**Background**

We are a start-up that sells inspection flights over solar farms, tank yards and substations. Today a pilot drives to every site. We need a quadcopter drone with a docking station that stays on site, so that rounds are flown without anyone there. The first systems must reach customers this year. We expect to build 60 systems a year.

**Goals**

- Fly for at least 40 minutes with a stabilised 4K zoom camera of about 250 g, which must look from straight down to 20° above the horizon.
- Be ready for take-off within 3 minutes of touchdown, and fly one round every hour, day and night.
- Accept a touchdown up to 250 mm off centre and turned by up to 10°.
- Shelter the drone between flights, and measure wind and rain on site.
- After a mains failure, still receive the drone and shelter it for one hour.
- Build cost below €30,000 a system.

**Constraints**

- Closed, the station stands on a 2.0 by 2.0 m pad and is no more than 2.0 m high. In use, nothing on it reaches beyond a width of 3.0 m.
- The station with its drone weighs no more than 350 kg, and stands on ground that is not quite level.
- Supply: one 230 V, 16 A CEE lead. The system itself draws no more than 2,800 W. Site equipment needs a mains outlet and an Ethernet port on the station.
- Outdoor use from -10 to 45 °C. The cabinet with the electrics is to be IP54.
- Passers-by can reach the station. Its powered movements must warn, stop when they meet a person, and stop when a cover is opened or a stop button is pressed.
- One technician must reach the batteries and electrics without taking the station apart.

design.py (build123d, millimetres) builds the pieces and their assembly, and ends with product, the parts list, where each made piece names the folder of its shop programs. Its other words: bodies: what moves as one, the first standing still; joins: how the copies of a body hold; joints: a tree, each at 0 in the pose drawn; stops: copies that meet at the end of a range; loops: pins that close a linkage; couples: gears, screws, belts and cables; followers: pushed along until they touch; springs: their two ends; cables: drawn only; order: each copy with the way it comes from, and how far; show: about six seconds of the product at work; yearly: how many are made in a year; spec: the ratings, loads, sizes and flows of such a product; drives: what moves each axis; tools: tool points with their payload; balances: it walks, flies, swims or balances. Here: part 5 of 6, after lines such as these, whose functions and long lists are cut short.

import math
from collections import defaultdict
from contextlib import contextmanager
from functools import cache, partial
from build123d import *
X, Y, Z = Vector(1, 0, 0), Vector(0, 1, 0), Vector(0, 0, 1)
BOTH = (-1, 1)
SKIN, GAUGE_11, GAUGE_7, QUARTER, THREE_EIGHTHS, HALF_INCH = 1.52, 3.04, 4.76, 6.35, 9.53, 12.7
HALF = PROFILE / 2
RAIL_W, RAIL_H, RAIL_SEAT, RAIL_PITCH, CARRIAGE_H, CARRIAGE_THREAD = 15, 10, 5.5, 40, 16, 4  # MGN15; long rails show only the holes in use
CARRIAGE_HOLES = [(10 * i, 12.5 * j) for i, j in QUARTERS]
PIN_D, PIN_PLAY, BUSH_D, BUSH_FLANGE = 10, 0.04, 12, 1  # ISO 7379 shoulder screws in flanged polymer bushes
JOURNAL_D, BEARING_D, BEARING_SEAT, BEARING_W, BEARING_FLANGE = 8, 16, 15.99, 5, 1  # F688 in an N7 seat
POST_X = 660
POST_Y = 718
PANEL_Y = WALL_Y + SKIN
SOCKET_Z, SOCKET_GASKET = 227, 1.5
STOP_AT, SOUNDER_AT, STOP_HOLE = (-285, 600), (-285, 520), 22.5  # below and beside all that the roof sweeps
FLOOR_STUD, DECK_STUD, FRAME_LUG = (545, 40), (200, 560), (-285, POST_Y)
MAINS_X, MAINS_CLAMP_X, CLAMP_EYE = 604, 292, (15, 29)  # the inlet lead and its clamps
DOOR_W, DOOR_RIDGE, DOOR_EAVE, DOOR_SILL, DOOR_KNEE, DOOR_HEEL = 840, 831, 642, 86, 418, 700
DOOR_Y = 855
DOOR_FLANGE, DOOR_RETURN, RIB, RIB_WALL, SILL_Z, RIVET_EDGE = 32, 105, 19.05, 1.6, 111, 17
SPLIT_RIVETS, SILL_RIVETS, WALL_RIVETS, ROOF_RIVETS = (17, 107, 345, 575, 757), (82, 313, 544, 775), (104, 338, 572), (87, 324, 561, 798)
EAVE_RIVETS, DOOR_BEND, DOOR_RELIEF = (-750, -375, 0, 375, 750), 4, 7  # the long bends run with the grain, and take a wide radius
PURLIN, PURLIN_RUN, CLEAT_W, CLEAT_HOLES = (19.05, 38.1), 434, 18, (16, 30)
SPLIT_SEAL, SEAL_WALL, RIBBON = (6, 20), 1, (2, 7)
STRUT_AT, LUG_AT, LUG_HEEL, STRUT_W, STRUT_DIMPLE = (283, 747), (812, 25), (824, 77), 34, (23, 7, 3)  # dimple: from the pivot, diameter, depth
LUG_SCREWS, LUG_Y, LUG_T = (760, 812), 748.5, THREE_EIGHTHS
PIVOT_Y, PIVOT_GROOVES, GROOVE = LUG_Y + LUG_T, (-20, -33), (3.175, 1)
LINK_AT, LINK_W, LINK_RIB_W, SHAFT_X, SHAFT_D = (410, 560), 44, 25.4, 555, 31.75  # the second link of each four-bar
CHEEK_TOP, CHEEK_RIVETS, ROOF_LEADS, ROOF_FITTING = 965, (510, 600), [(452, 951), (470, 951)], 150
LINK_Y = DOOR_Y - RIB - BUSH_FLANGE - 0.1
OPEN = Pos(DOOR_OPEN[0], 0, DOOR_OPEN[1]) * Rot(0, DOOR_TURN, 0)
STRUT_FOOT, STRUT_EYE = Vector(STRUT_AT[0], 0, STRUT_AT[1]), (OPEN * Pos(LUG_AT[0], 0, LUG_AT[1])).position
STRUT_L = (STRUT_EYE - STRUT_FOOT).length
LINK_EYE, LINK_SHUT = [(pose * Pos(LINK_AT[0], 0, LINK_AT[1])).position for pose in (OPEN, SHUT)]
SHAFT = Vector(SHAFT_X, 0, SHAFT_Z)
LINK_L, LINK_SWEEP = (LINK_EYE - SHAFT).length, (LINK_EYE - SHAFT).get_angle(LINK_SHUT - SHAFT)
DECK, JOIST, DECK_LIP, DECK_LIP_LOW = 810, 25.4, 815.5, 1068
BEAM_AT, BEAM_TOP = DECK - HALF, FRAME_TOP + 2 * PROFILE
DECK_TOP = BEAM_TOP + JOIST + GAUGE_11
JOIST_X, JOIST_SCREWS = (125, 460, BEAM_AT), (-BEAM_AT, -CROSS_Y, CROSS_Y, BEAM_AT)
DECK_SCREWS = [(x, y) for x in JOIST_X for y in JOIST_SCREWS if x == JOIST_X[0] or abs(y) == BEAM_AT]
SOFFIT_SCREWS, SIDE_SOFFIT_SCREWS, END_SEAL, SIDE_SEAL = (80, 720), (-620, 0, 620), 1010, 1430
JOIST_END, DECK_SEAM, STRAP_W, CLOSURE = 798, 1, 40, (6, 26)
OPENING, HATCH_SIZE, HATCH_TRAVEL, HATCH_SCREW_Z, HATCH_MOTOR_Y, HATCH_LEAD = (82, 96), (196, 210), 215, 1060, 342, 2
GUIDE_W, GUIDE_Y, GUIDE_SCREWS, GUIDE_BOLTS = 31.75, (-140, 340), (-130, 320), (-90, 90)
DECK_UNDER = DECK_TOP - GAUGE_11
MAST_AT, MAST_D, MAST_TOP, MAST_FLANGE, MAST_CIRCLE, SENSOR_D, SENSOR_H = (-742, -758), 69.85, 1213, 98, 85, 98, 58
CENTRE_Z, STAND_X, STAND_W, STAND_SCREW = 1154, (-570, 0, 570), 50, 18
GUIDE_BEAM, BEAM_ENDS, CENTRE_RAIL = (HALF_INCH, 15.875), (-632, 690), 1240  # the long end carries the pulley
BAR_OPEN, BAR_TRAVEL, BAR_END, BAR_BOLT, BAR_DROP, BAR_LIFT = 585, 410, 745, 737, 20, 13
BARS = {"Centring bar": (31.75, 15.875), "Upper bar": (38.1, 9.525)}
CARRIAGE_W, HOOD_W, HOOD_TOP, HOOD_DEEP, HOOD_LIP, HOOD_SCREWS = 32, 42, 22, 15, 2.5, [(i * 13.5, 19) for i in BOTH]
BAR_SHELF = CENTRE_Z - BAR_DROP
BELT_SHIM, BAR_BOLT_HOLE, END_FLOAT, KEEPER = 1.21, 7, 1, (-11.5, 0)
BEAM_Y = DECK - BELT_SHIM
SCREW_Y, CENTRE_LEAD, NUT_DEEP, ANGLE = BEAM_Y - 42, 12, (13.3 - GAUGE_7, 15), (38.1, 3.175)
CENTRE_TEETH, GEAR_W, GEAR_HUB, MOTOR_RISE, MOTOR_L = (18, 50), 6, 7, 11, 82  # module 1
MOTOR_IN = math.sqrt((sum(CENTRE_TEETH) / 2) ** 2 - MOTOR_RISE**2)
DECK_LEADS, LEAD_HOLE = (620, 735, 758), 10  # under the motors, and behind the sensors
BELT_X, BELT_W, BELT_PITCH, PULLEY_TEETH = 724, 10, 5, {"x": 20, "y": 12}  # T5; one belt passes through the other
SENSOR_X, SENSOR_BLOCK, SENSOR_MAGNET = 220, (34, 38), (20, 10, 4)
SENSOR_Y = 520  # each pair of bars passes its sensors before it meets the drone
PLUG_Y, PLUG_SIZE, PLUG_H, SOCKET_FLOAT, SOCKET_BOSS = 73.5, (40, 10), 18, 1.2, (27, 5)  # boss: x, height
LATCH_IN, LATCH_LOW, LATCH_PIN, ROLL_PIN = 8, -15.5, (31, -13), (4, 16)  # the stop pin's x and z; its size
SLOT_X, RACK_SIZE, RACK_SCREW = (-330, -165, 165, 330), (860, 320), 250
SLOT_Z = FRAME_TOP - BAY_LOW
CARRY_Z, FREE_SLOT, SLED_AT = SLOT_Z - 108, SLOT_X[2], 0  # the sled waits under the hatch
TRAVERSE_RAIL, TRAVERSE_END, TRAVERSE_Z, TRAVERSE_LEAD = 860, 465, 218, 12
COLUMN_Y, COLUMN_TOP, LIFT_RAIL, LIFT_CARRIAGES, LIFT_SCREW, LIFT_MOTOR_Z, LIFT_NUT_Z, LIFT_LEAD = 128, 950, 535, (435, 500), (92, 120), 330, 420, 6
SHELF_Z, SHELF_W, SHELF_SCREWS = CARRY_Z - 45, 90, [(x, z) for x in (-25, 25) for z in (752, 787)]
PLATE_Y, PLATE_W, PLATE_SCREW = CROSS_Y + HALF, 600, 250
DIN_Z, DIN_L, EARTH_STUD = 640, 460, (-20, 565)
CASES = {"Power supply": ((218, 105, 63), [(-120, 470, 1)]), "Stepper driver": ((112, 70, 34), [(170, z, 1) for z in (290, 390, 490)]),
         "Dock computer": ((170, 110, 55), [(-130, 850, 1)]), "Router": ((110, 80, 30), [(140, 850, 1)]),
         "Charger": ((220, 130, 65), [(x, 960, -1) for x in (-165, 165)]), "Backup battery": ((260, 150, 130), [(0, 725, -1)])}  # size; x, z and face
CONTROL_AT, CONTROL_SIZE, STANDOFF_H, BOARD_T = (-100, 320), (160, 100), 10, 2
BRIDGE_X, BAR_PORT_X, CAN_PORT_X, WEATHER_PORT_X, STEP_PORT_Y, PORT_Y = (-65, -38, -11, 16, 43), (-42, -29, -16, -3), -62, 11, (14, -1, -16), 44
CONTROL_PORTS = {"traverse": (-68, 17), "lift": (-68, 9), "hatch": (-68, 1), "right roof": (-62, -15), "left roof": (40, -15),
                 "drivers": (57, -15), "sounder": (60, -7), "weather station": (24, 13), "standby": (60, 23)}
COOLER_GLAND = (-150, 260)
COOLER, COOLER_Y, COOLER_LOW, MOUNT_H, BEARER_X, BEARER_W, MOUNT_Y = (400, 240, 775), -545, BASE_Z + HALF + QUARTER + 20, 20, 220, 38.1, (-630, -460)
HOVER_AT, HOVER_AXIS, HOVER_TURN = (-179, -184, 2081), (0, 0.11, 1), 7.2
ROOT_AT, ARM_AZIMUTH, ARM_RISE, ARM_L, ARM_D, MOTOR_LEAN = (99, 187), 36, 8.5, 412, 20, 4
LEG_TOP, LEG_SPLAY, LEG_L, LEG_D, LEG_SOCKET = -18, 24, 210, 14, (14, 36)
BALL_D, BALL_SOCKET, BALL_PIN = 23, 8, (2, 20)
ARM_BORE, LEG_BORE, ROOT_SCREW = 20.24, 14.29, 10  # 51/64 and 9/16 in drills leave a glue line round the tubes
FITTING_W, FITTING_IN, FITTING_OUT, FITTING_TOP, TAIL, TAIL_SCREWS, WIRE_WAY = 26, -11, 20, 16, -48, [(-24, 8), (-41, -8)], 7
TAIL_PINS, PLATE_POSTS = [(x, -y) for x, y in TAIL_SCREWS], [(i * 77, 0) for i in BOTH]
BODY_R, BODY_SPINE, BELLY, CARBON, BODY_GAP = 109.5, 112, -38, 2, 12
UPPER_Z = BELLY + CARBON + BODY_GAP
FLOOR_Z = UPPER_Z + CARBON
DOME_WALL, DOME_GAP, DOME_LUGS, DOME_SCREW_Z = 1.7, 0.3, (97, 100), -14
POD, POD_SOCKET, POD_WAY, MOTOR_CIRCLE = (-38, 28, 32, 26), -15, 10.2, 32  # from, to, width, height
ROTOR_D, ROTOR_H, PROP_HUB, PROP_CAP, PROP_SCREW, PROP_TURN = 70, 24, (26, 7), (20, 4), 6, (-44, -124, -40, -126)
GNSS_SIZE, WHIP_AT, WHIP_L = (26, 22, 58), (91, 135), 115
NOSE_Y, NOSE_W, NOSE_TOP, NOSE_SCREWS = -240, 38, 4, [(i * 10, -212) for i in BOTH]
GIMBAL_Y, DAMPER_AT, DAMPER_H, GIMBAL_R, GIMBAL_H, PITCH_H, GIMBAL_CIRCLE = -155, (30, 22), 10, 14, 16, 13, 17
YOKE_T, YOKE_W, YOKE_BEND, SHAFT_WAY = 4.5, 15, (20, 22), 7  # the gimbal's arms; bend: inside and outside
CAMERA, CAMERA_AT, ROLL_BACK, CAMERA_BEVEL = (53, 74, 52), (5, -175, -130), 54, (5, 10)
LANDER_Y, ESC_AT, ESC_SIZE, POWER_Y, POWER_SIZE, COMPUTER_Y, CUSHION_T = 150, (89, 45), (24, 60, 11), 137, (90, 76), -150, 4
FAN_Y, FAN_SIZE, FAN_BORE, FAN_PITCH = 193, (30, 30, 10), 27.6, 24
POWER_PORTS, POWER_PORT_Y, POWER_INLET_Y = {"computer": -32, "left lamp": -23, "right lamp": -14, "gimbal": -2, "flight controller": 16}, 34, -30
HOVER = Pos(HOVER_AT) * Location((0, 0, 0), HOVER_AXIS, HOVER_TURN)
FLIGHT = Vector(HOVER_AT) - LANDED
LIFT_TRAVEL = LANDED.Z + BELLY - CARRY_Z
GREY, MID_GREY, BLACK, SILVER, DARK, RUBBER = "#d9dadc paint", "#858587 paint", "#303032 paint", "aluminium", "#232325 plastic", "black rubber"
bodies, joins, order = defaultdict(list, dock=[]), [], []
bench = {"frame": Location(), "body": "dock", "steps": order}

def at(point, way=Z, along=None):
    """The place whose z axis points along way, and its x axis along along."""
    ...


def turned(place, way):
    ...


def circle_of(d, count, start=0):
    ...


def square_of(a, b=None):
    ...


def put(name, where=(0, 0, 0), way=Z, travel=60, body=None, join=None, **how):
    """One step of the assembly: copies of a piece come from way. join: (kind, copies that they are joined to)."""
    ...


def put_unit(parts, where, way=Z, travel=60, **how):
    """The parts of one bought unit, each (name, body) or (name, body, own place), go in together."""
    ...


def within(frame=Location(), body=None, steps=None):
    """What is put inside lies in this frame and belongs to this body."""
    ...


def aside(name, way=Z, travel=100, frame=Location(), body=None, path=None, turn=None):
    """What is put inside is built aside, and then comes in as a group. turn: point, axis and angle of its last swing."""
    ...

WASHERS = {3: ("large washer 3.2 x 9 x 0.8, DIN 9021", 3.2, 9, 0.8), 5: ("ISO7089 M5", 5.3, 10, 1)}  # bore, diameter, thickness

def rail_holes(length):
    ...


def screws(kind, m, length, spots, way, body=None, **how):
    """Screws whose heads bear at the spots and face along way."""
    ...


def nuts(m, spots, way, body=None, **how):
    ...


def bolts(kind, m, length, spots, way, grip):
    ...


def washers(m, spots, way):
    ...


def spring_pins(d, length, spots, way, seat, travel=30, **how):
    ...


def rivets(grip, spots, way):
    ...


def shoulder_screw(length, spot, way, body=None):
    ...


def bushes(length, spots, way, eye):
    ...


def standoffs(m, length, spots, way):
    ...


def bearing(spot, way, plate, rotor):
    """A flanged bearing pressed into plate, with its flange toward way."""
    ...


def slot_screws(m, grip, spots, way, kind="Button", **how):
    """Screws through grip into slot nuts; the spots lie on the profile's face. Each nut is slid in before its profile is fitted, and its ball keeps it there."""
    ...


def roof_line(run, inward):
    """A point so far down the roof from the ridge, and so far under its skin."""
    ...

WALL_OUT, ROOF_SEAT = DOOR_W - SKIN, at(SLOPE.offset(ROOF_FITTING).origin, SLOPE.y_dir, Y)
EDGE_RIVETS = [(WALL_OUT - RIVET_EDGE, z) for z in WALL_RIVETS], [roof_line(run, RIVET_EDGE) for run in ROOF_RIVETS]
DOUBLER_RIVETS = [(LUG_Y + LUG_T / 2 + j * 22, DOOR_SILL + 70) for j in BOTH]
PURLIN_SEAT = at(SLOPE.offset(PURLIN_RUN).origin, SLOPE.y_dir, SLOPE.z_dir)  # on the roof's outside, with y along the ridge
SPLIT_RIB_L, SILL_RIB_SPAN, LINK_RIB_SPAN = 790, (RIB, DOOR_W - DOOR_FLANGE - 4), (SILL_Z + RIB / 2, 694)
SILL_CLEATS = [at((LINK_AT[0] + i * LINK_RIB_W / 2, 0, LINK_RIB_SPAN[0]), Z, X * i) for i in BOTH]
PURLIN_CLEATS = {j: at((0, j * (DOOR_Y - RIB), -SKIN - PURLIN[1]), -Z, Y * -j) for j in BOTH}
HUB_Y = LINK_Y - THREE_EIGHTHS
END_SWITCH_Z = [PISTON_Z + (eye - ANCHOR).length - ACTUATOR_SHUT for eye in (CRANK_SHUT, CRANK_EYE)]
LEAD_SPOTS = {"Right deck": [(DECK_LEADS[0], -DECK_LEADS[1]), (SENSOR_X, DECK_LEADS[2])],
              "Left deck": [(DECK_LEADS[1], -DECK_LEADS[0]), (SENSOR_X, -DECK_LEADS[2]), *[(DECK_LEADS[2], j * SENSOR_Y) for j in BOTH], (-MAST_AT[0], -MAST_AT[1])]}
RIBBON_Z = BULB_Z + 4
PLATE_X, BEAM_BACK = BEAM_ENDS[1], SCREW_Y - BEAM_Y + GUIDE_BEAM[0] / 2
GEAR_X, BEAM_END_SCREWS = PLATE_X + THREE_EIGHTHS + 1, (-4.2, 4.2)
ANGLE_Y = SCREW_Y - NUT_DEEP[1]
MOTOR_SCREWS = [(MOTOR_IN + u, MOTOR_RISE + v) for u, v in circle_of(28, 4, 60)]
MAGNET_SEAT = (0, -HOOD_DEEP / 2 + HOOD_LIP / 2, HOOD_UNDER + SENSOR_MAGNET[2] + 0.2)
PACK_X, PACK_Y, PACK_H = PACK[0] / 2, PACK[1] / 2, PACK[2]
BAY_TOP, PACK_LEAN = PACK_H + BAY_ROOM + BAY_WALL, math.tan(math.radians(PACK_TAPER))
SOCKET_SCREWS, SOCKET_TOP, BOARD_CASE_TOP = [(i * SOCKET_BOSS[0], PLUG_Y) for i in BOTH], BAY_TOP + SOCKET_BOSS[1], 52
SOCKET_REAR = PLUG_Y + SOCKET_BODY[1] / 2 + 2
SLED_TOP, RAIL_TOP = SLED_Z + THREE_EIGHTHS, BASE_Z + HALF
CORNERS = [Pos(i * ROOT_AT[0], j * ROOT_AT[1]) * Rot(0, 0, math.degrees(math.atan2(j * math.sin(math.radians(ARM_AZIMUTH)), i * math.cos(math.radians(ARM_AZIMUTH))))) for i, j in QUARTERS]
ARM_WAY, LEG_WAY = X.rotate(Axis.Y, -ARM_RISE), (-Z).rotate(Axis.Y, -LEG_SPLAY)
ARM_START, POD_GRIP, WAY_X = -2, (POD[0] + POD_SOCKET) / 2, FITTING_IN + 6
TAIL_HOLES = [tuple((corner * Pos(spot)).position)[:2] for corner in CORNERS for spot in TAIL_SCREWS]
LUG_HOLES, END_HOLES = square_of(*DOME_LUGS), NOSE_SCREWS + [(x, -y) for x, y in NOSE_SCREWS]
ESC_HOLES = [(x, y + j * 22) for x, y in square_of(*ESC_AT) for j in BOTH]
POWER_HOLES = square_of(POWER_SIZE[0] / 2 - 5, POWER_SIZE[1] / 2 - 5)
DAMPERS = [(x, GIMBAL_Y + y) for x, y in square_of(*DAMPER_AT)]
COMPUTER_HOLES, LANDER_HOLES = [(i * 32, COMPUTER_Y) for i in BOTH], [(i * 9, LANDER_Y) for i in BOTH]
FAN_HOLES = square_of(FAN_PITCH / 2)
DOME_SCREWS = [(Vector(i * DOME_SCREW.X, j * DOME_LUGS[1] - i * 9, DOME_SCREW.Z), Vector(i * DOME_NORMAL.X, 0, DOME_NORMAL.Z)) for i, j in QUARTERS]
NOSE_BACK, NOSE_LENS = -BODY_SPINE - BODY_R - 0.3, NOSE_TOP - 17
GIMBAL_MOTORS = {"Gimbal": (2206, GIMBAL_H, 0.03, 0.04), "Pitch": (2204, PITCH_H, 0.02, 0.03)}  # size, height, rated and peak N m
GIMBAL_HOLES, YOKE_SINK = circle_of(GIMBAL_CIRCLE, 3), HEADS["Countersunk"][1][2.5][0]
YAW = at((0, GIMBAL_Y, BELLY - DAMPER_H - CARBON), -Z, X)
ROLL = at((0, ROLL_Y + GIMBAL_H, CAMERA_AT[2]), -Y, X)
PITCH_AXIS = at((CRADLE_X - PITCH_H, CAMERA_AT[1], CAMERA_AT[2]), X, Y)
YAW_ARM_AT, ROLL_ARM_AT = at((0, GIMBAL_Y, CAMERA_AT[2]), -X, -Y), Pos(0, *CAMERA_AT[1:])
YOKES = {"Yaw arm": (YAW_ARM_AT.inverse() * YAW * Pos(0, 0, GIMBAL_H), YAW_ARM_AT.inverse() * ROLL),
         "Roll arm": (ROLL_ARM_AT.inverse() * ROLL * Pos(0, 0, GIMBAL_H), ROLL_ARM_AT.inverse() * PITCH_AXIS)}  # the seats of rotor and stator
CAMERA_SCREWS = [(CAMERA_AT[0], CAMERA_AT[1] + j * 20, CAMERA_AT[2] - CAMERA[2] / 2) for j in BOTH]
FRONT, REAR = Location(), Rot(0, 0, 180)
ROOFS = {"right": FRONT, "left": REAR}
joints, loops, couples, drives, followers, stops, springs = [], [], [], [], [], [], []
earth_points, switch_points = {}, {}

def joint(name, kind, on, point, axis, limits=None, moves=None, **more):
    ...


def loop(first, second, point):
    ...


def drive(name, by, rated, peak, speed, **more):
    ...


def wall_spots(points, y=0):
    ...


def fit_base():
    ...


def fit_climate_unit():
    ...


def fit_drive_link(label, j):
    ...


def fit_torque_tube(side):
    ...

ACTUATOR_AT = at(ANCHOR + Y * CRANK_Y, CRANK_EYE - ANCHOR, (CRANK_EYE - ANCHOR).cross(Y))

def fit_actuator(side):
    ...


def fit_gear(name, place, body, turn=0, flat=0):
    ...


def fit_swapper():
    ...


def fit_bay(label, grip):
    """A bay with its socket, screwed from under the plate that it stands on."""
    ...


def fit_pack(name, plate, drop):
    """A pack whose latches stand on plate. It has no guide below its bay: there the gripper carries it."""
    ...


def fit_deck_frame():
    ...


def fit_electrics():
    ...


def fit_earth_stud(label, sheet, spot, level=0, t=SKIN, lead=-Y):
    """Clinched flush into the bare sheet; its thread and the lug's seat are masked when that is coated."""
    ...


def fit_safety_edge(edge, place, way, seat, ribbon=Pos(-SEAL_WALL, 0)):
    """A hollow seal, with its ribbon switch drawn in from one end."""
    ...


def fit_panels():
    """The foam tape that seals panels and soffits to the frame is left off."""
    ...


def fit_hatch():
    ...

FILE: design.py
def fit_deck():
    level, halves = BEAM_TOP + JOIST / 2, []
    put("Joist", [(i * x, 0, level) for i in BOTH for x in JOIST_X[1:]])
    for i in BOTH:
        with aside(f"hatch joist {(i + 3) // 2}"):
            put("Hatch joist", (i * JOIST_X[0], 0, level))
            put("Hatch guide", at((0, 0, BEAM_TOP - QUARTER / 2), Z * i, X * i), -Z)
            screws("Tapping", 4.2, 13, [(i * JOIST_X[0], y, BEAM_TOP - QUARTER) for y in GUIDE_SCREWS], -Z)
    fit_hatch()
    for number, side in enumerate((REAR, FRONT), 1):
        put("Deck closure", side * Pos(0, JOIST_END, BEAM_TOP), join=("glue", f"End beam-{number}"))
    with aside("right deck parts"):
        halves.append(put("Right deck"))
        straps = put("Seam strap", [Pos(0, 0, DECK_UNDER) * side for side in (FRONT, REAR)], -Z, join=("glue", halves[0]))
        fit_earth_stud("right deck", halves[0], DECK_STUD, DECK_UNDER, GAUGE_11)
    with aside("left deck parts", frame=REAR):
        halves.append(fit_earth_stud("left deck", put("Left deck", join=("glue", *straps)), (DECK_STUD[0], -DECK_STUD[1]), DECK_UNDER, GAUGE_11, Y))
    for half, (name, side) in zip(halves, (("Right deck", FRONT), ("Left deck", REAR))):
        with within(side):
            put("Deck grommet", [(*spot, DECK_TOP) for spot in LEAD_SPOTS[name]], travel=10, join=("snap", half))
            slot_screws(4, JOIST + GAUGE_11, [(x, y, BEAM_TOP) for x, y in DECK_SCREWS], Z, "Countersunk")
            screws("Countersunk", 4, 35, [(JOIST_X[0], y, DECK_TOP) for y in GUIDE_BOLTS], Z)
    put("Seam sealant", [Pos(0, 0, DECK_UNDER) * side for side in (FRONT, REAR)], join=("glue", *halves), in_place="poured")
    with within(Pos(*MAST_AT, DECK_TOP)):
        with aside("mast parts"):
            put("Mast", (0, 0, GAUGE_7), join=("weld", put("Mast flange")))  # TIG, four stitches between the rivets
        rivets(GAUGE_7 + GAUGE_11, [(*spot, GAUGE_7) for spot in circle_of(MAST_CIRCLE, 4, 45)], Z)


def fit_centring_side(axis, label, end, driven):
    """One beam with its rail, twin screw and two carriers; the pulley is at x = end. Returns the screw's body and the pulley."""
    rotor, bars = f"{axis} screw {label}", {end: f"centre {axis}", -end: f"far {axis} bar"}
    centre, toward = Vector(0, -SCREW_Y, CENTRE_Z), Vector(0, MOTOR_IN, MOTOR_RISE)
    motor = centre + toward
    put("Guide beam" if end > 0 else "Sensor beam", at((0, GUIDE_BEAM[0] / 2 - BEAM_Y, CENTRE_Z), Z * end, X * end))
    put("Belt shim", [at((x, -BEAM_Y, CENTRE_Z), -Y, X) for x in STAND_X], -Y)
    put("Stand", [at((x, -DECK, 0), -Y, X) for x in STAND_X], -Y)
    screws("Button", 4, 16, [(x + i * STAND_SCREW, -DECK - GAUGE_7, CENTRE_Z) for x in STAND_X for i in BOTH], -Y)
    if end < 0:
        reach = SENSOR_X if axis == "x" else SENSOR_Y
        put("Bar sensor", [at((i * reach, -BEAM_Y, CENTRE_Z), -Y, X) for i in BOTH], -Y)
        screws("Button", 4, 20, [(i * reach, -BEAM_Y - 9, CENTRE_Z) for i in BOTH], -Y)
    with within(at((0, GUIDE_BEAM[0] - BEAM_Y, CENTRE_Z), Y, X)):
        put("Centring rail")
        screws("Cap", 3, 14, [(x, 0, RAIL_SEAT) for x in rail_holes(CENTRE_RAIL)], Z)
        for i in BOTH:
            put("Centring carriage", (i * BAR_OPEN, 0), X * i, 70, bars[i])
    for i in BOTH:
        with aside(f"{rotor} hood {(i + 3) // 2}", Z, 45, Pos(i * BAR_OPEN, GUIDE_BEAM[0] + CARRIAGE_H - BEAM_Y, CENTRE_Z), bars[i]):
            put("Carriage plate", at((0, GAUGE_7, 0), -Y, X))
            hood = put("Carriage hood", way=-Y, travel=20)
            screws("Button", 3, 20, wall_spots(HOOD_SCREWS, -HOOD_DEEP), -Y)
            if end < 0:  # its magnet marks the bar's place for the sensor
                put("Bar magnet", at(MAGNET_SEAT, -Z, X), -Z, 40, join=("glue", hood))
    screw, *block_nuts = put_unit([("Twin screw", rotor, at((0, 0, 0), X * end)), *[("Block nut", bars[i], at((i * BAR_OPEN, 0, 0), Y, X)) for i in (end, -end)]], Pos(centre), Y)
    for i in BOTH:
        face = abs(BEAM_ENDS[i == end])
        put("Bar angle", (i * BAR_OPEN, -ANGLE_Y, BAR_SHELF), Y, body=bars[i])
        screws("Cap", 3, 35, [(i * BAR_OPEN + x, ANGLE[1] - ANGLE_Y, CENTRE_Z + z) for x, z in CARRIAGE_HOLES], Y, bars[i])
        with aside(f"{rotor} plate {(i + 3) // 2}", X * i, 70):
            plate = put("Motor plate" if driven and i == end else "Screw plate", at(centre + X * (i * (face + THREE_EIGHTHS / 2) - THREE_EIGHTHS / 2), X, Y))
            ring = bearing(centre + X * (i * face), X * -i, plate, rotor)
            if i == end:  # a screw's head keeps the locating bearing in its seat
                joins.append([ring, screw, "press"])
                screws("Button", 4, 8, [centre + Vector(i * (PLATE_X - BEARING_FLANGE), *KEEPER)], X * -i)
            if driven and i == end:
                parts = put_unit([("Centring motor", None), ("Centring motor shaft", f"{axis} pinion")], at(motor + X * (end * PLATE_X), X * end, Y) * Rot(0, 0, 0 if end > 0 else 60), X * -end, 30)
                screws("Cap", 3, 16, [centre + Vector(end * (PLATE_X + THREE_EIGHTHS), u, v) for u, v in MOTOR_SCREWS], X * end)
        screws("Cap", 4, 16, [centre + Vector(i * (face + THREE_EIGHTHS), BEAM_BACK, z) for z in BEAM_END_SCREWS], X * i)
    joint(rotor, "hinge", "dock", centre, X * end)
    if driven:
        wheel = fit_gear("Centring wheel", at(centre + X * (end * GEAR_X), X * end, toward), rotor, end * 360 * 12 / CENTRE_TEETH[1])
        pinion = fit_gear("Centring pinion", at(motor + X * (end * GEAR_X), X * end, toward), f"{axis} pinion", end * 360 * 3.5 / CENTRE_TEETH[0])
        joint(f"{axis} pinion", "hinge", "dock", motor, X * end)
        couples.append({"follows": rotor, "drive": bars[end], "ratio": 360 / CENTRE_LEAD, "between": [screw, block_nuts[0]], "unit": True})
        couples.append({"follows": bars[-end], "drive": rotor, "ratio": CENTRE_LEAD / 360, "between": [block_nuts[1], screw], "unit": True})
        couples.append({"follows": f"{axis} pinion", "drive": rotor, "ratio": -CENTRE_TEETH[1] / CENTRE_TEETH[0], "between": [pinion, wheel]})
        for i in BOTH:
            joint(bars[i], "slide", "dock", (i * BAR_OPEN, 0, CENTRE_Z), X * -i, [0, BAR_TRAVEL])
        drive(bars[end], parts, 75, 110, 79)
    with within(at(centre + X * (end * BELT_X), X * end, Z), rotor):
        pulley = put(f"Pulley {PULLEY_TEETH[axis]}T", travel=30)
        screws("Set", 4, 5, [(JOURNAL_D / 2 + 5, 0, BELT_W / 2 + 5.5)], X)
    return rotor, pulley


def fit_bar(name, sleeve, body, low, **how):
    with aside(f"{body} parts", frame=Pos(0, 0, low + BARS[name][1] / 2), **how):
        put(name)
        for j in BOTH:
            put(sleeve, (0, j * BAR_BOLT, RIB_WALL - BARS[name][1] / 2), Y * j, 20)


def fit_lower_bar(body):
    """It hangs under its carriers, just over the drone's ball feet."""
    low, top = BAR_SHELF - BARS["Centring bar"][1], BAR_SHELF + ANGLE[1] + WASHERS[5][3]
    fit_bar("Centring bar", "Crush sleeve", body, low, way=-Z, travel=60)
    washers(5, [(0, j * BAR_BOLT, BAR_SHELF + ANGLE[1]) for j in BOTH], Z)
    bolts("Button", 5, 30, [(0, j * BAR_BOLT, top) for j in BOTH], Z, top - low)


def fit_upper_bar(body):
    """It stands on spacers. One end is slid through the other pair's belt, and then the other end is lowered."""
    low = BAR_SHELF + ANGLE[1] + BAR_LIFT
    put("Bar spacer", [(0, j * BAR_BOLT, low - BAR_LIFT) for j in BOTH])
    fit_bar("Upper bar", "Short sleeve", body, low, path=[Y * 40, Z * 100], turn=((0, -BAR_END, low), X, 3))
    screws("Button", 5, 40, [(0, j * BAR_BOLT, low + BARS["Upper bar"][1]) for j in BOTH], Z)
    washers(5, [(0, j * BAR_BOLT, BAR_SHELF) for j in BOTH], -Z)
    nuts(5, [(0, j * BAR_BOLT, BAR_SHELF - WASHERS[5][3]) for j in BOTH], -Z)


def fit_centring_units():
    frames, sides, ends = {"x": Location(), "y": Rot(0, 0, 90)}, ((FRONT, "a", 1), (REAR, "b", -1)), defaultdict(list)
    with aside("x centring", Z, 150):
        for side, label, end in sides:
            with within(side):
                ends["x"].append(fit_centring_side("x", label, end, end > 0))
        for i, body in ((1, "centre x"), (-1, "far x bar")):
            with within(Pos(i * BAR_OPEN, 0), body):
                fit_lower_bar(body)
    for side, label, end in sides[::-1]:
        with aside(f"y centring {label}", Z, 150, frames["y"] * side):
            ends["y"].append(fit_centring_side("y", label, end, end < 0))
    for axis, frame in frames.items():
        for side in (FRONT, REAR):
            with within(frame * side):
                slot_screws(5, GAUGE_7, [(x, -DECK, BEAM_TOP - HALF) for x in STAND_X], -Y)
        (driver, first), (follower, second) = ends[axis]
        belt = put(f"Belt {PULLEY_TEETH[axis]}T", frame * at((BELT_X, 0, CENTRE_Z), X, Y), in_place="threaded")
        couples.append({"follows": follower, "drive": driver, "between": [second, first], "belt": belt})
    for i, body in ((1, "centre y"), (-1, "far y bar")):
        with within(frames["y"] * Pos(i * BAR_OPEN, 0), body):
            fit_upper_bar(body)


def fit_cleat(place=Location()):
    with within(place):
        put("Rib cleat", way=X, travel=20)
        rivets(ANGLE[1] + RIB_WALL, [(x, 0, ANGLE[1]) for x in CLEAT_HOLES], Z)

def fit_door(side):
    with aside(f"{side} roof half", X, 900, OPEN, f"{side} door"):
        wall, roof = put("Side wall"), put("Roof sheet")
        rivets(2 * SKIN, [(DOOR_W, y, DOOR_EAVE - 20) for y in EAVE_RIVETS], X)
        with within(PURLIN_SEAT):
            put("Purlin", way=-Z)
            rivets(SKIN + RIB_WALL, [(0, y, 0) for y in EAVE_RIVETS], Z)  # set in sealant
        for j in BOTH:
            lug_y, rib_y = j * (LUG_Y + LUG_T / 2), j * (DOOR_Y - RIB / 2)
            put("Lug doubler", (0, lug_y), -X, 120)
            rivets(SKIN + GAUGE_11, [(WALL_OUT, j * y, z) for y, z in DOUBLER_RIVETS], X)
            put("Door lug", at((0, lug_y + LUG_T / 2, 0), -Y, X), -Z)
            screws("Button", 5, 12, [(x, lug_y, DOOR_SILL + SKIN + GAUGE_11) for x in LUG_SCREWS], Z)
            screws("Button", 4, 8, wall_spots([LUG_HEEL], j * PIVOT_Y), Y * j)
            with aside(f"{side} end {(j + 3) // 2}", Y * j, 50):
                plate = put("End plate" if side == "right" else "Front lap plate" if j > 0 else "Rear lap plate", at((0, j * (DOOR_Y + SKIN / 2) + SKIN / 2, 0), -Y, X))
                split_rib = put("Split rib", Pos(RIB / 2, rib_y) * (FRONT if j > 0 else REAR), Y * -j)
                put("Sill rib", (0, rib_y, SILL_Z), Y * -j)
                rivets(SKIN + RIB_WALL, wall_spots([(RIB / 2, z) for z in SPLIT_RIVETS] + [(x, SILL_Z) for x in SILL_RIVETS], j * (DOOR_Y + SKIN)), Y * j)
                put("Link rib", (LINK_AT[0], rib_y), Y * -j, join=("glue", plate))
                for cleat in SILL_CLEATS:
                    fit_cleat(Pos(0, rib_y) * cleat)
                grip = LINK_RIB_W + 2 * ANGLE[1]
                bolts("Button", 5, 40, [(LINK_AT[0] + grip / 2, rib_y, LINK_RIB_SPAN[0] + z) for z in CLEAT_HOLES], X, grip)
            with within(PURLIN_SEAT * PURLIN_CLEATS[j]):
                fit_cleat()
                screws("Button", 5, 16, [(ANGLE[1], 0, z) for z in CLEAT_HOLES], X)
            rivets(2 * SKIN, wall_spots(EDGE_RIVETS[0] + EDGE_RIVETS[1], j * (DOOR_Y + SKIN)), Y * j)
            fit_safety_edge("Split", Pos(0, j * (DOOR_Y + SKIN - SPLIT_SEAL[1] / 2)), -X, split_rib)
        fit_safety_edge("Ridge", at((0, 5 - DOOR_Y, SPLIT_RIB_L + 14 + SPLIT_SEAL[1] / 2), Y, X), -X, roof)
        with within(ROOF_SEAT):
            put("Weather station" if side == "left" else "Roof antenna")
            put("Panel nut", (0, 0, -SKIN), -Z)
        put("Ridge gutter", way=-Z, join=("glue", roof))


def fit_roof(side):
    shaft, door = f"{side} links", f"{side} door"
    with within(body=shaft):
        for j in BOTH:
            fit_drive_link(f"{side} link {(j + 3) // 2}", j)
    fit_door(side)
    joint(door, "hinge", shaft, LINK_EYE, Y)
    for j, end in zip(BOTH, "ab"):
        strut, out = f"{side} strut {end}", Y * j
        shoulder_screw(12, LINK_EYE + out * (DOOR_Y - RIB), -out, door)
        with aside(strut + " parts", -Z, 60, at(STRUT_FOOT + out * (PIVOT_Y + BUSH_FLANGE + 0.1), out, STRUT_EYE - STRUT_FOOT), strut):
            bushes(11, [(0, 0, 0), (STRUT_L, 0, 0)], -Z, put("Strut"))
        shoulder_screw(12, STRUT_FOOT + out * PIVOT_Y, out)
        shoulder_screw(12, STRUT_EYE + out * PIVOT_Y, out, door)
        joint(strut, "hinge", "dock", STRUT_FOOT + out * PIVOT_Y, -Y)
        loop(strut, door, STRUT_EYE + out * PIVOT_Y)


def fit_dock():
    fit_base()
    fit_swapper()
    fit_climate_unit()
    fit_deck_frame()
    for side, frame in ROOFS.items():
        with within(frame):
            fit_torque_tube(side)
            fit_actuator(side)
    for side in (FRONT, REAR):
        with within(side):
            put("Pivot beam", at((0, -POST_Y, STRUT_AT[1]), X, -Y), -Y)
            rivets(QUARTER + 2, wall_spots([(i * x, STRUT_AT[1]) for i in BOTH for x in CHEEK_RIVETS], HALF + QUARTER - POST_Y), Y)
    fit_electrics()
    fit_deck()
    fit_panels()
    fit_centring_units()
    put("Weather head", (*MAST_AT, MAST_TOP))
    screws("Button", 4, 10, [(MAST_AT[0], MAST_AT[1] + MAST_D / 2, MAST_TOP - 12)], Y)
    for side, frame in ROOFS.items():
        with within(frame):
            fit_roof(side)


POD_AT = Pos(ARM_WAY * (ARM_L + POD_GRIP)) * Rot(0, -MOTOR_LEAN, 0) * Pos(-POD_GRIP, 0)


def fit_limb(k, fitting):
    """Arm, pod, motor, propeller and leg of one corner."""
    front, name = k < 2, ("front left", "front right", "rear right", "rear left")[k]
    rotor, hand = f"{name} rotor", (-1, 1, -1, 1)[k]
    arm = put("Arm", at(ARM_WAY * ARM_START, ARM_WAY, Y), ARM_WAY, 40, join=("glue", fitting))
    for j in BOTH:
        screws("Button", 3, 5, [ARM_WAY * ROOT_SCREW + Y * (j * FITTING_W / 2)], Y * j)
    place = POD_AT * Rot(0 if front else 180, 0, 0)
    with within(place):
        put("Front pod" if front else "Rear pod", way=turned(place.inverse(), ARM_WAY), travel=40, join=("glue", arm))
        for j in BOTH:
            screws("Button", 3, 8, [(POD_GRIP, j * POD[2] / 2, 0)], Y * j)
        seat = Pos(0, 0, POD[3] / 2)
        spin = Rot(0, 0, (PROP_TURN[k] - CORNERS[k].orientation.Z) * (1 if front else -1))
        parts = put_unit([("Stator", None), ("Rotor", rotor, spin)], seat)
        screws("Button", 3, 30, [(*spot, -POD[3] / 2) for spot in circle_of(MOTOR_CIRCLE, 4, 45)], -Z)
        if front:
            put(("Green lamp", "Amber lamp")[k], (POD[1], 0), X, 20)
        else:
            put("Satellite antenna", at((0, 0, -POD[3] / 2), -Z), -Z, 20)
        with within(seat * spin * Pos(0, 0, ROTOR_H + PROP_HUB[1] / 2), rotor):
            put("Left propeller" if hand > 0 else "Right propeller", Rot(0 if front else 180, 0, 0))
            put("Propeller cap", (0, 0, PROP_HUB[1] / 2), travel=10)
            screws("Button", 3, 16, [(*spot, PROP_HUB[1] / 2 + PROP_CAP[1]) for spot in circle_of(2 * PROP_SCREW, 2, 90)], Z)
        joint(rotor, "hinge", "drone", seat.position, Z * (hand if front else -hand))
        drive(rotor, parts, 0.6, 1.1, 27600)
    leg = put("Leg", at(Z * LEG_TOP + LEG_WAY * LEG_SOCKET[0], LEG_WAY, Y), LEG_WAY, 40, join=("glue", fitting))
    with within(at(Z * LEG_TOP + LEG_WAY * LEG_L, -LEG_WAY, LEG_WAY.cross(Y))):
        pin, = spring_pins(*BALL_PIN, [(0, 0, BALL_SOCKET / 2)], Y, put("Ball foot", way=-Z, travel=20))
    joins.append([pin, leg, "press"])


def fit_gimbal_axis(name, on, kind, place, arm, arm_at, limits):
    """A motor on the plate or arm before it, and the arm or cradle on its rotor."""
    _, high, rated, peak = GIMBAL_MOTORS[kind]
    foot = ("Button", 5, CARBON) if on == "drone" else ("Countersunk", 8, YOKE_T)  # head, length, grip
    head = ("Countersunk", 8, YOKE_T) if arm in YOKES else ("Button", 5, SKIN)
    with within(place):
        parts = put_unit([(f"{kind} stator", on), (f"{kind} rotor", name)], Location(), Z, 10)
        screws(foot[0], 2.5, foot[1], [(*spot, -foot[2]) for spot in GIMBAL_HOLES], -Z, on)
    carrier = put(arm, arm_at, turned(place, Z), 10, name)
    with within(place):
        put("Cable bush", (0, 0, high + head[2]), Z, 5, name, join=("glue", carrier))
        screws(head[0], 2.5, head[1], [(*spot, high + head[2]) for spot in GIMBAL_HOLES], Z, name)
        joint(name, "hinge", on, (0, 0, high), Z, limits)
    drive(name, parts, rated, peak, 90)


def fit_gimbal():
    plate = put("Gimbal plate", YAW)
    fit_gimbal_axis("gimbal yaw", "drone", "Gimbal", YAW, "Yaw arm", YAW_ARM_AT, [-160, 160])
    fit_gimbal_axis("gimbal roll", "gimbal yaw", "Gimbal", ROLL, "Roll arm", ROLL_ARM_AT, [-40, 40])
    fit_gimbal_axis("gimbal pitch", "gimbal roll", "Pitch", PITCH_AXIS, "Camera cradle", Location(), [-30, 90])
    with within(body="gimbal pitch"):
        put_unit([("Camera", None), ("Lens", None, at((0, -CAMERA[1] / 2 - 2, 0), -Y))], Pos(CAMERA_AT), X, 60)
        screws("Button", 3, 6, [Vector(spot) - Z * SKIN for spot in CAMERA_SCREWS], -Z)
    return plate


def fit_drone():
    with aside("quadcopter", Z, 300, HOVER, "drone"):
        upper = put("Upper plate", (0, 0, UPPER_Z))
        standoffs(3, BODY_GAP, [(*spot, UPPER_Z) for spot in PLATE_POSTS], -Z)
        screws("Button", 3, 6, [(*spot, FLOOR_Z) for spot in PLATE_POSTS], Z)
        put("Speed controller", [(*spot, FLOOR_Z) for spot in square_of(*ESC_AT)])
        computer = put("Mission computer", (0, COMPUTER_Y, FLOOR_Z))
        posts = [(x, POWER_Y + y) for x, y in POWER_HOLES]
        standoffs(3, STANDOFF_H, [(*spot, FLOOR_Z) for spot in posts], Z)
        screws("Button", 3, 6, [(*spot, UPPER_Z) for spot in ESC_HOLES + COMPUTER_HOLES + posts], -Z)
        put("Power board", (0, POWER_Y, FLOOR_Z + STANDOFF_H))
        screws("Button", 3, 6, [(*spot, FLOOR_Z + STANDOFF_H + BOARD_T) for spot in posts], Z)
        put("Fan", (0, FAN_Y, FLOOR_Z))
        bolts("Button", 3, 16, [(x, FAN_Y + y, UPPER_Z) for x, y in FAN_HOLES], -Z, CARBON + FAN_SIZE[2])
        cushion = put("Damping pad", (0, COMPUTER_Y, FLOOR_Z + 24), join=("glue", computer))
        put("Flight controller", (0, COMPUTER_Y, FLOOR_Z + 24 + CUSHION_T), join=("glue", cushion))
        with within(Pos(0, 0, BELLY)):
            fit_pack("pack", upper, LIFT_TRAVEL)
            fit_bay("drone bay", CARBON)
        fittings = [put("Root fitting", corner, turned(corner, X), 70) for corner in CORNERS]
        screws("Button", 3, 6, [(*spot, FLOOR_Z) for spot in TAIL_HOLES], Z)
        for name in ("Side strip", "End strip"):
            put(name, [Pos(0, 0, BELLY + CARBON) * side for side in (FRONT, REAR)], -Z, 50)
        with aside("belly", -Z, 60):
            lower = put("Lower plate", (0, 0, BELLY))
            put("Whip antenna", [(*spot, BELLY) for spot in square_of(*WHIP_AT)], -Z, 20)
            put("Whip nut", [(*spot, BELLY + CARBON) for spot in square_of(*WHIP_AT)])
            put("Landing camera", at((0, LANDER_Y, BELLY), -Z, X), -Z)
            screws("Button", 3, 6, [(*spot, BELLY + CARBON) for spot in LANDER_HOLES], Z)
        for corner, fitting in zip(CORNERS, fittings):
            with within(corner):
                spring_pins(*ROLL_PIN, [(*spot, BELLY + CARBON + BODY_GAP / 2) for spot in TAIL_PINS], -Z, fitting)
        screws("Button", 3, 8, [(*spot, BELLY) for spot in TAIL_HOLES + PLATE_POSTS], -Z)
        put("Dome lug", [Pos(x, y, FLOOR_Z) * (FRONT if x > 0 else REAR) for x, y in LUG_HOLES])
        screws("Tapping", 2.9, 25, [(*spot, BELLY) for spot in LUG_HOLES], -Z)
        screws("Tapping", 2.9, 13, [(*spot, BELLY) for spot in END_HOLES[2:]], -Z)
        nose = put("Nose housing", way=-Y)
        screws("Tapping", 2.9, 19, [(*spot, BELLY - 6) for spot in NOSE_SCREWS], -Z)
        put("Nose camera", at((0, NOSE_Y, NOSE_LENS), -Y), -Y, 20, join=("glue", nose))
        dampers = put("Damper", [(*spot, BELLY - DAMPER_H / 2) for spot in DAMPERS], -Z, 15, join=("snap", lower))
        with aside("gimbal", -Z, 30):
            plate = fit_gimbal()
        joins.extend([damper, plate, "snap"] for damper in dampers)
        put("Dome", travel=110)
        for spot, way in DOME_SCREWS:
            screws("Tapping", 2.9, 9.5, [spot + way * DOME_GAP], way)  # the formed wall is thickest at its foot
        for k, (corner, fitting) in enumerate(zip(CORNERS, fittings)):
            with within(corner):
                fit_limb(k, fitting)
    joint("flight", "turn-slide", "dock", HOVER_AT, -FLIGHT.normalized(), {"slide": [0, FLIGHT.length], "turn": [-HOVER_TURN, 0]}, "drone", about=HOVER_AXIS, comes_out=True, holds_by="load")


fit_dock()
fit_drone()


# ================================================================ cables
# The ties and trunking that hold them are left off
cables = []


def cable(d, *way, finish=RUBBER):
    """A lead through corners that are rounded to three diameters; a name among them passes it on to that body."""
    body, frame, corners, through = bench["body"], bench["frame"], [], []
    for item in way:
        if isinstance(item, str):
            body = item
        else:
            corners.append((body, (frame * Pos(item)).position))
    legs = [b - a for (_, a), (_, b) in zip(corners, corners[1:])]
    ways = [leg.normalized() for leg in legs]
    for (body, point), before, after in zip(corners, ways[:1] + ways, ways + ways[-1:]):
        cut = 3.1 * d * math.tan(math.radians(before.get_angle(after)) / 2)
        through += [[body, tuple(point + heading * reach), tuple(heading)] for heading, reach in ([(before, -cut), (after, cut)] if cut > 0.1 else [(after, 0)])]
    cables.append({"d": d, "finish": finish, "through": through})


def flat_run(y, *points):
    """Corners (x, z) in front of the mounting plate."""
    return [(x, y, z) for x, z in points]


DIN_TOP, DIN_LOW, UNDER_DECK, SOCKET_BACK = DIN_Z + 42, DIN_Z - 42, BEAM_TOP + 7, -703
BOARD_Y, BOARD_LOW, BOARD_TOP = PLATE_Y + SKIN + STANDOFF_H + 3, CONTROL_AT[1] - CONTROL_SIZE[1] / 2, CONTROL_AT[1] + CONTROL_SIZE[1] / 2
DRIVER_Z, DRIVER_IN, DRIVER_OUT = [z for _, z, _ in CASES["Stepper driver"][1]], -114, -226
BLUE, RED, EARTH, SIGNAL = "#2456a8 rubber", "#b02018 rubber", "#8fb020 rubber", "#8a8a8c rubber"


def plug(x, y, out=30):
    """Straight down onto an upright socket of the control board, whose first pin lies at x, y."""
    return [(-CONTROL_AT[0] - x - 2.5, BOARD_Y + rise, CONTROL_AT[1] + y) for rise in (out, 6)]


def port(name, out=40):
    return plug(*CONTROL_PORTS[name], out)


def terminal(k):
    """From below into the screw terminal of a bridge; the encoder's cores branch off to the socket beside it."""
    x = -CONTROL_AT[0] - BRIDGE_X[k] - 2.5
    cable(2, (x, BOARD_Y + 3, BOARD_LOW + 1.5), (x, BOARD_Y + 3, BOARD_LOW - 18), (x - 12, BOARD_Y + 22, BOARD_LOW - 18), *plug(BRIDGE_X[k] + 13.5, -PORT_Y, 22), finish=SIGNAL)
    return [(x, BOARD_Y + 3, BOARD_LOW - 48), (x, BOARD_Y + 3, BOARD_LOW + 1.5)]


def wire_mains():
    clamped = RAIL_TOP + CLAMP_EYE[1]  # the lead ahead of the breaker is clamped clear of the frame
    cable(9, *wall_spots([(-87, 254), (-87, 290), (150, 290), (150, clamped), (MAINS_X, clamped)], SOCKET_BACK), (MAINS_X, 345, clamped), (258, 345, 222),
          *flat_run(462, (258, 222), (272, 730), (170, 730), (170, DIN_TOP)))
    cable(5, *flat_run(445, (170, DIN_LOW), (170, 575), (132, 575), (132, DIN_LOW)), finish=BLUE)
    cable(5, *flat_run(440, (138, DIN_TOP), (138, 705), (94, 705), (94, DIN_TOP)), finish=BLUE)
    cable(5, *flat_run(455, (126, DIN_TOP), (126, 712), (64, 712), (64, DIN_TOP)), finish=BLUE)
    cable(3, *flat_run(426, (2, DIN_LOW), (2, EARTH_STUD[1]), (15, EARTH_STUD[1])), finish=EARTH)
    cable(7, *flat_run(450, (60, DIN_LOW), (60, 522.5)))  # power supply
    for x, lane, i in ((50, 752, 1), (36, 762, -1)):  # chargers
        cable(7, *flat_run(464, (x, DIN_TOP), (x, lane), (i * 234, lane), (i * 234, 706)), (i * 234, 385, 706), (i * 234, 385, 895))
    cable(8, *flat_run(464, (8, DIN_LOW), (8, 560), (-52, 560), (-52, 218)), (-52, 345, 218), (-600, 345, 174), (-600, -340, 174), (COOLER_GLAND[0], -340, COOLER_GLAND[1]), (COOLER_GLAND[0], COOLER_Y + COOLER[1] / 2, COOLER_GLAND[1]))
    cable(8, *flat_run(464, (30, DIN_LOW), (30, 552), (246, 552), (246, 238)), (246, 332, 238), (588, 332, 184), (588, -686, 184), (170, -686, 184), (87, SOCKET_BACK, 172), (87, SOCKET_BACK, 204))


def wire_earth():
    """Panels, floors, deck halves and frame have leads of their own from the mounting plate's stud; each door hangs on its panel's."""
    x, z, floor = -EARTH_STUD[0], EARTH_STUD[1], RAIL_TOP + 3
    for k, label in enumerate(("rear", "right", "left", "front", "frame", "rear floor", "front floor", "right deck", "left deck")):
        lug, lane = earth_points[label], 4 * k - 42
        side, down = math.copysign(POST_X - 27, lug.X), [(lane, PLATE_Y + 6, 200), (lane, 450, floor)]
        if label == "rear":
            way = [*down, (lug.X, 450, floor), (lug.X, lug.Y, floor)]
        elif label == "front":
            way = [*down, (side, 450, floor), (side, -690, floor), (lug.X, -690, floor), (lug.X, lug.Y, floor)]
        elif label == "frame":
            way = [*down, (lug.X, 450, lug.Z)]
        elif label.endswith("floor"):
            way = [*down, (side, 450, floor), (side, lug.Y, floor), (side, lug.Y, lug.Z)]
        elif label.endswith("deck"):
            way = flat_run(518, (lane, 535), (lane, 1060), (lug.X, 1060), (lug.X, lug.Z))
        else:
            way = [*down, (side, 450, floor), (side, lug.Y, floor), (lug.X, lug.Y, floor)]
        cable(3, *flat_run(PLATE_Y + 6, (x, z - 5), (x, 545), (lane, 535)), *way, lug, finish=EARTH)
    for label, inward in (("rear", -Y), ("right", -X), ("left", X)):
        fixed, hung = earth_points[label], earth_points[f"{label} service door"]
        cable(3, fixed, fixed - Z * 14, fixed + inward * 70 - Z * 14, Vector(fixed.X, fixed.Y, hung.Z + 40) + inward * 70,
              f"{label} service door", hung + inward * 70 - Z * 22, hung - Z * 22, hung, finish=EARTH)


def wire_low_voltage():
    cable(6, *flat_run(464, (11, 480), (-100, 480), (-100, 560), (-145, 560), (-145, DIN_LOW)), finish=RED)  # supply to backup controller
    cable(6, *flat_run(447, (-148, DIN_TOP), (-148, 714), (-246, 714)), (-246, 350, 714), (-130, 350, 714), finish=RED)  # backup battery
    cable(6, *flat_run(460, (-124, DIN_TOP), (-124, 710), (-85, 710), (-85, DIN_TOP)), finish=RED)  # contactor
    cable(6, *flat_run(466, (-92, DIN_LOW), (-92, 576), (-168, 576), (-168, DIN_LOW)), finish=RED)  # switched feed of the fuse block
    cable(6, *flat_run(460, (-136, DIN_TOP), (-136, 704), (-176, 704), (-176, DIN_TOP)), finish=RED)  # its standing feed
    cable(6, *flat_run(BOARD_Y + 3, (-166, DIN_LOW), (-166, 570), (-65, 570), (-65, 395), (37.5, 395), (37.5, BOARD_TOP - 1.5)), finish=RED)
    standby = port("standby", 30)
    cable(3, *flat_run(BOARD_Y + 30, (-208, DIN_LOW), (-208, 584), (-58, 584), (-58, standby[0][2])), *standby, finish=RED)
    bus = port("drivers", 26)
    cable(3, *bus[::-1], (-70, *bus[0][1:]), *flat_run(446, (-70, DRIVER_Z[0] - 28), (DRIVER_IN, DRIVER_Z[0] - 28)), finish=SIGNAL)
    for k, z in enumerate(DRIVER_Z):
        cable(5, *flat_run(448 - 6 * k, (-178, DIN_LOW), (-178, 550), (-90, 550), (-90, z + 15), (DRIVER_IN, z + 15)), finish=RED)
        steps = plug(71.5, STEP_PORT_Y[2 - k] + 2.5, 20)
        cable(3, *steps[::-1], *flat_run(BOARD_Y + 20, (-30 + 8 * k, steps[0][2]), (-30 + 8 * k, z - 20), (DRIVER_IN, z - 20)), finish=SIGNAL)
        if k:  # RS-485 from driver to driver
            cable(3, *flat_run(446, (DRIVER_IN, DRIVER_Z[k - 1] + 28), (-102, DRIVER_Z[k - 1] + 28), (-102, z - 28), (DRIVER_IN, z - 28)), finish=SIGNAL)
    cable(4, *flat_run(468, (-196, DIN_TOP), (-196, 775), (80, 775), (80, 795)), finish=RED)  # computer
    cable(4, *flat_run(434, (-186, DIN_TOP), (-186, 810)), finish=RED)  # router
    cable(3, *flat_run(438, (-166, DIN_TOP), (-166, 700), (-46, 700), (-46, DIN_TOP)), finish=RED)  # safety relay
    cable(3, *flat_run(430, (-36, DIN_TOP), (-36, 696), (-14, 696), (-14, DIN_TOP)), finish=SIGNAL)  # the edge relay's contacts
    cable(3, *flat_run(442, (-206, DIN_TOP), (-206, 693), (-22, 693), (-22, DIN_TOP)), finish=RED)  # its supply
    cable(3, *flat_run(456, (-44, DIN_LOW), (-44, 582), (-72, 582), (-72, DIN_LOW)), finish=RED)  # contactor coil
    x, z = -STOP_AT[0], STOP_AT[1]
    cable(4, (x, PANEL_Y - 48, z), *flat_run(560, (x, z), (x, 740), (-34, 740)), *flat_run(452, (-34, 740), (-34, DIN_TOP)), finish=SIGNAL)
    x, z = -SOUNDER_AT[0], SOUNDER_AT[1]
    cable(3, (x, PANEL_Y - 42, z), (x, 540, z), *to_board(x, 540, port("sounder")), finish=SIGNAL)
    for label, lane in (("rear", -42), ("right", -36), ("left", -48)):  # door switches
        switch = switch_points[label]
        x = math.copysign(POST_X - 30, switch.X)
        way = [(switch.X, 560, switch.Z)] if label == "rear" else [(x, switch.Y, switch.Z), (x, 560, switch.Z), (lane, 560, switch.Z)]
        cable(4, switch, *way, (lane, 560, 722), *flat_run(466, (lane, 722), (lane, DIN_TOP)), finish=SIGNAL)
    cable(5, *flat_run(440, (-85, 878), (45, 878)), finish=BLUE)  # router to computer
    cable(4, *flat_run(BOARD_Y + 30, (200, 795), (200, 772), (286, 772), (286, CONTROL_AT[1] + PORT_Y)), *plug(CAN_PORT_X, PORT_Y), finish=SIGNAL)  # CAN
    cable(4, *flat_run(390, (70, 895), (70, 852), (-14, 852)), *flat_run(445, (-14, 852), (45, 852)), finish=SIGNAL)  # CAN from the chargers
    cable(4, *flat_run(390, (-55, 940), (55, 940)), finish=SIGNAL)
    cable(5, (0, 30 - PANEL_Y, SOCKET_Z), (0, -676, SOCKET_Z), (0, -676, 176), (576, -676, 176), (576, 320, 176), (240, 320, 222), *flat_run(446, (240, 222), (236, 400), (236, 540), (208, 570), (208, 786), (-120, 786), (-120, 810)), finish=BLUE)


def to_board(x, y, end):
    """Down the rear of the cabinet, along its floor, and up to the control board."""
    lane, depth, _ = end[0]
    return [(x, y, 186), (lane, y, 186), (lane, depth, 186), *end]


def wire_roof(side, i):
    """From the safety edges, and from the antenna or the weather station, along the rear drive link and through the rear panel."""
    def seen(place, x, z, y):
        point = (place * Pos(x, 0, z)).position
        return i * point.X, y, point.Z

    door, link = partial(seen, OPEN), partial(seen, at(SHAFT, (LINK_EYE - SHAFT).cross(Y), LINK_EYE - SHAFT))
    skin, ridge = DOOR_Y - 3.5, SPLIT_RIB_L + 14 + SPLIT_SEAL[1] / 2
    edge = [door(-SEAL_WALL - RIBBON[0], ridge, skin), door(25, ridge, skin - 3), door(*roof_line(45, 40), skin)]
    for j in BOTH:  # two-core jumpers chain the ribbons of the end plates to the ridge's
        tip, bend, below = j * (DOOR_Y - 5), j * (DOOR_Y - 1.8), ridge - SPLIT_SEAL[1]
        cable(1, f"{side} door", *[door(-SEAL_WALL - 0.6, z, y) for z, y in ((below, tip), (below, bend), (ridge, bend), (ridge, tip))])
    fitting = [door(*roof_line(ROOF_FITTING, 14), 0), door(*roof_line(ROOF_FITTING, 40), 0), door(*roof_line(ROOF_FITTING, 40), skin)]
    relay = [*flat_run(540, (i * 330, 730), (4 * i - 15, 730)), *flat_run(460, (4 * i - 15, 730), (4 * i - 15, DIN_TOP))]
    unit = [(-140, 540, ROOF_LEADS[1][1]), *flat_run(436, (-140, ROOF_LEADS[1][1]), (-140, 890))] if i > 0 else to_board(i * 330, 540, port("weather station"))
    for d, y, (x, z), start, end in zip((3, 4.5), (HUB_Y + 2, LINK_Y - 2.5), ROOF_LEADS, (edge, fitting), (relay, unit)):
        cable(d, f"{side} door", *start, door(*roof_line(400, 40), skin), door(LINK_AT[0] - 28, LINK_AT[1] + 30, y),
              f"{side} links", link(LINK_L - 90, 20, y), link(90, 25, y), link(45, 50, y),
              "dock", (i * x, PANEL_Y + 45, z), (i * x, POST_Y, z), (i * 330, POST_Y, z), (i * 330, 540, z), *end)
    (x, z), out, low = ROOF_LEADS[0], i * (DECK + SKIN / 2), RIBBON_Z - RIBBON[0] / 2
    cable(1.6, (out, SIDE_SEAL / 2, low), (out, SIDE_SEAL / 2 + 10, low), (i * 780, 745, 980), (i * x, 760, 980), (i * x, 760, z), (i * x, POST_Y, z), (i * 330, POST_Y, z), (i * 330, 540, z), *relay)

def wire_dock_drives():
    for (side, frame), bridge, lane in zip(ROOFS.items(), (0, 4), (-97, -82)):  # each actuator: fused 24 V, and signals to and from the board
        supply, signals = flat_run(457, (lane - 104, DIN_LOW), (lane - 104, 540), (lane, 540), (lane, 196)), terminal(bridge)[::-1]
        switches = port(f"{side} roof")[::-1]
        for d, start, shift, finish in ((6, supply, 0, RED), (4, signals, 8, SIGNAL), (3, switches + [(*switches[-1][:2], 215)], 15, SIGNAL)):
            gland = (frame * ACTUATOR_AT * Pos(-23 - shift, 0, 42)).position - turned(frame, Y) * 26
            way = [(start[-1][0], 510 + shift, 196), (450, 510 + shift, 196), (450, 510 + shift, 330)] if frame is FRONT else [
                (start[-1][0], 510 + shift, 180), (-556 - shift, 510 + shift, 180), (-556 - shift, -510, 174), (-480, -510 - shift, 300)]
            cable(d, *start, *way, f"{side} actuator", gland - turned(frame, Y) * 60, gland, finish=finish)
        with within(frame * ACTUATOR_AT, f"{side} actuator"):
            cable(2, (22, 0, END_SWITCH_Z[0] - 12), (22, 0, 65), finish=SIGNAL)
            cable(2, (24, 0, END_SWITCH_Z[1] - 12), (24, 0, END_SWITCH_Z[1] - 24), (20, 9, END_SWITCH_Z[0] + 30), (20, 9, 65), finish=SIGNAL)
        wire_roof(side, 1 if frame is FRONT else -1)
    near, far, behind = DECK_LEADS
    motor_low = CENTRE_Z + MOTOR_RISE - 17
    cable(4, (near, -far, motor_low), (near, -far, UNDER_DECK), (near, 600, UNDER_DECK), *to_board(near, 600, terminal(1)))
    cable(4, (-far, near, motor_low), (-far, near, UNDER_DECK), (-near, near, UNDER_DECK), *to_board(-near, near, terminal(3)))
    cable(4, (*MAST_AT, MAST_TOP - 22), (*MAST_AT, UNDER_DECK), (-610, MAST_AT[1], UNDER_DECK), (-610, 600, UNDER_DECK), *to_board(-610, 600, plug(WEATHER_PORT_X, PORT_Y, 40)), finish=SIGNAL)
    low, face = CENTRE_Z + 10 - SENSOR_BLOCK[1], BEAM_Y + 4.5
    for i in BOTH:
        x, y = i * SENSOR_X, i * SENSOR_Y
        cable(3, (x, face, low), (x, face, low - 13), (x, behind, low - 13), (x, behind, 1020), (x, 575, 1020), (i * 610, 575, 1020), *to_board(i * 610, 575, plug(BAR_PORT_X[i < 0], PORT_Y, 40)), finish=SIGNAL)
        cable(3, (-face, y, low), (-face, y, low - 13), (-behind, y, low - 13), (-behind, y, UNDER_DECK), (3 * i - 600, y, UNDER_DECK), (3 * i - 600, 590, UNDER_DECK), *to_board(3 * i - 600, 590, plug(BAR_PORT_X[2 + (i < 0)], PORT_Y, 40)), finish=SIGNAL)
    top = SLOT_Z + BAY_TOP + 3
    for x in SLOT_X:  # each charger serves two slots
        cable(6, (x, SOCKET_REAR, top), (x, 260, top), (x, 260, 970), (0.6 * x, 260, 970), (0.6 * x, PLATE_Y - 65, 970), finish=RED)
    cable(5, (21, 360, HATCH_SCREW_Z), (55, 360, HATCH_SCREW_Z), (55, 320, HATCH_SCREW_Z), (55, 320, 840), (-20, 320, 840), *flat_run(490, (-20, 840), (-20, 790), (-270, 790)),
          *flat_run(440, (-270, DRIVER_Z[2]), (DRIVER_OUT, DRIVER_Z[2])))
    cable(7, (508, 28.5, TRAVERSE_Z), (508, 300, TRAVERSE_Z), (260, 300, 240), *flat_run(492, (260, 240), (-262, 240)), *flat_run(440, (-262, DRIVER_Z[0]), (DRIVER_OUT, DRIVER_Z[0])))
    x, clip = SLED_AT + LIFT_SCREW[0], COLUMN_Y + HALF + 5  # the lift's and the gripper's leads hang in a loop from the plate to the column
    cable(7, *flat_run(440, (DRIVER_OUT, DRIVER_Z[1]), (-280, DRIVER_Z[1])), *flat_run(500, (-280, 780), (-30, 780), (-30, 832)), (-30, 250, 832), (-30, 250, 480),
          "traverse", (SLED_AT + HALF, 250, 480), (SLED_AT + HALF, 250, 740), (SLED_AT + HALF, clip, 740), (SLED_AT + HALF, clip, 330), (SLED_AT + HALF, 200, 260), (x, 200, 260), (x, LIFT_SCREW[1] + 28.5, 260))
    hanging = [*flat_run(BOARD_Y + 16, (90, 208), (-288, 208)), *flat_run(506, (-288, 772), (-10, 772), (-10, 832)), (-10, 238, 832), (-10, 238, 490),
               "traverse", (SLED_AT - HALF, 238, 490), (SLED_AT - HALF, 238, 740), (SLED_AT - HALF, clip, 740), (SLED_AT - 52, clip, 690), (SLED_AT - 52, 130, 630)]
    cable(4, *terminal(2)[::-1], *hanging, (SLED_AT - 60, 70, 630),
          "lift", (SLED_AT - 62, 40, 430), (SLED_AT - 62, 40, 400), (SLED_AT - 30, 40, 400), (SLED_AT - 30, 44, SHELF_Z - 19), (SLED_AT - 12.2, 44, SHELF_Z - 19))
    switch, home = switch_points["lift"], port("lift")
    cable(3, *home[::-1], (*home[0][:2], 208), *hanging, switch - X * 16, switch, finish=SIGNAL)
    switch = switch_points["traverse"]
    cable(3, switch, (switch.X, 330, switch.Z), (-66, 330, 208), (-66, 500, 208), *to_board(-66, 500, port("traverse", 46)), finish=SIGNAL)
    switch = switch_points["hatch"]
    cable(3, switch, *flat_run(switch.Y - 11, (0, switch.Z), (64, switch.Z), (64, 1045)), *flat_run(314, (64, 1045), (64, 848), (-26, 848)), (-26, 512, 848), *to_board(-26, 512, port("hatch", 34)), finish=SIGNAL)


POWER_TOP = FLOOR_Z + STANDOFF_H + BOARD_T


def outlet(name, high):
    """Straight up from a socket of the power board."""
    return [(POWER_PORTS[name] + 1.25, POWER_Y + POWER_PORT_Y, z) for z in (POWER_TOP + 7, high)]


def wire_pack():
    for i, finish in zip(BOTH, (RUBBER, RED)):
        cable(3.5, (i * 36, PLUG_Y, BOARD_CASE_TOP), (i * 36, PLUG_Y, PACK_H - 12), (i * PLUG_SIZE[0] / 2, PLUG_Y, PACK_H - 12), finish=finish)
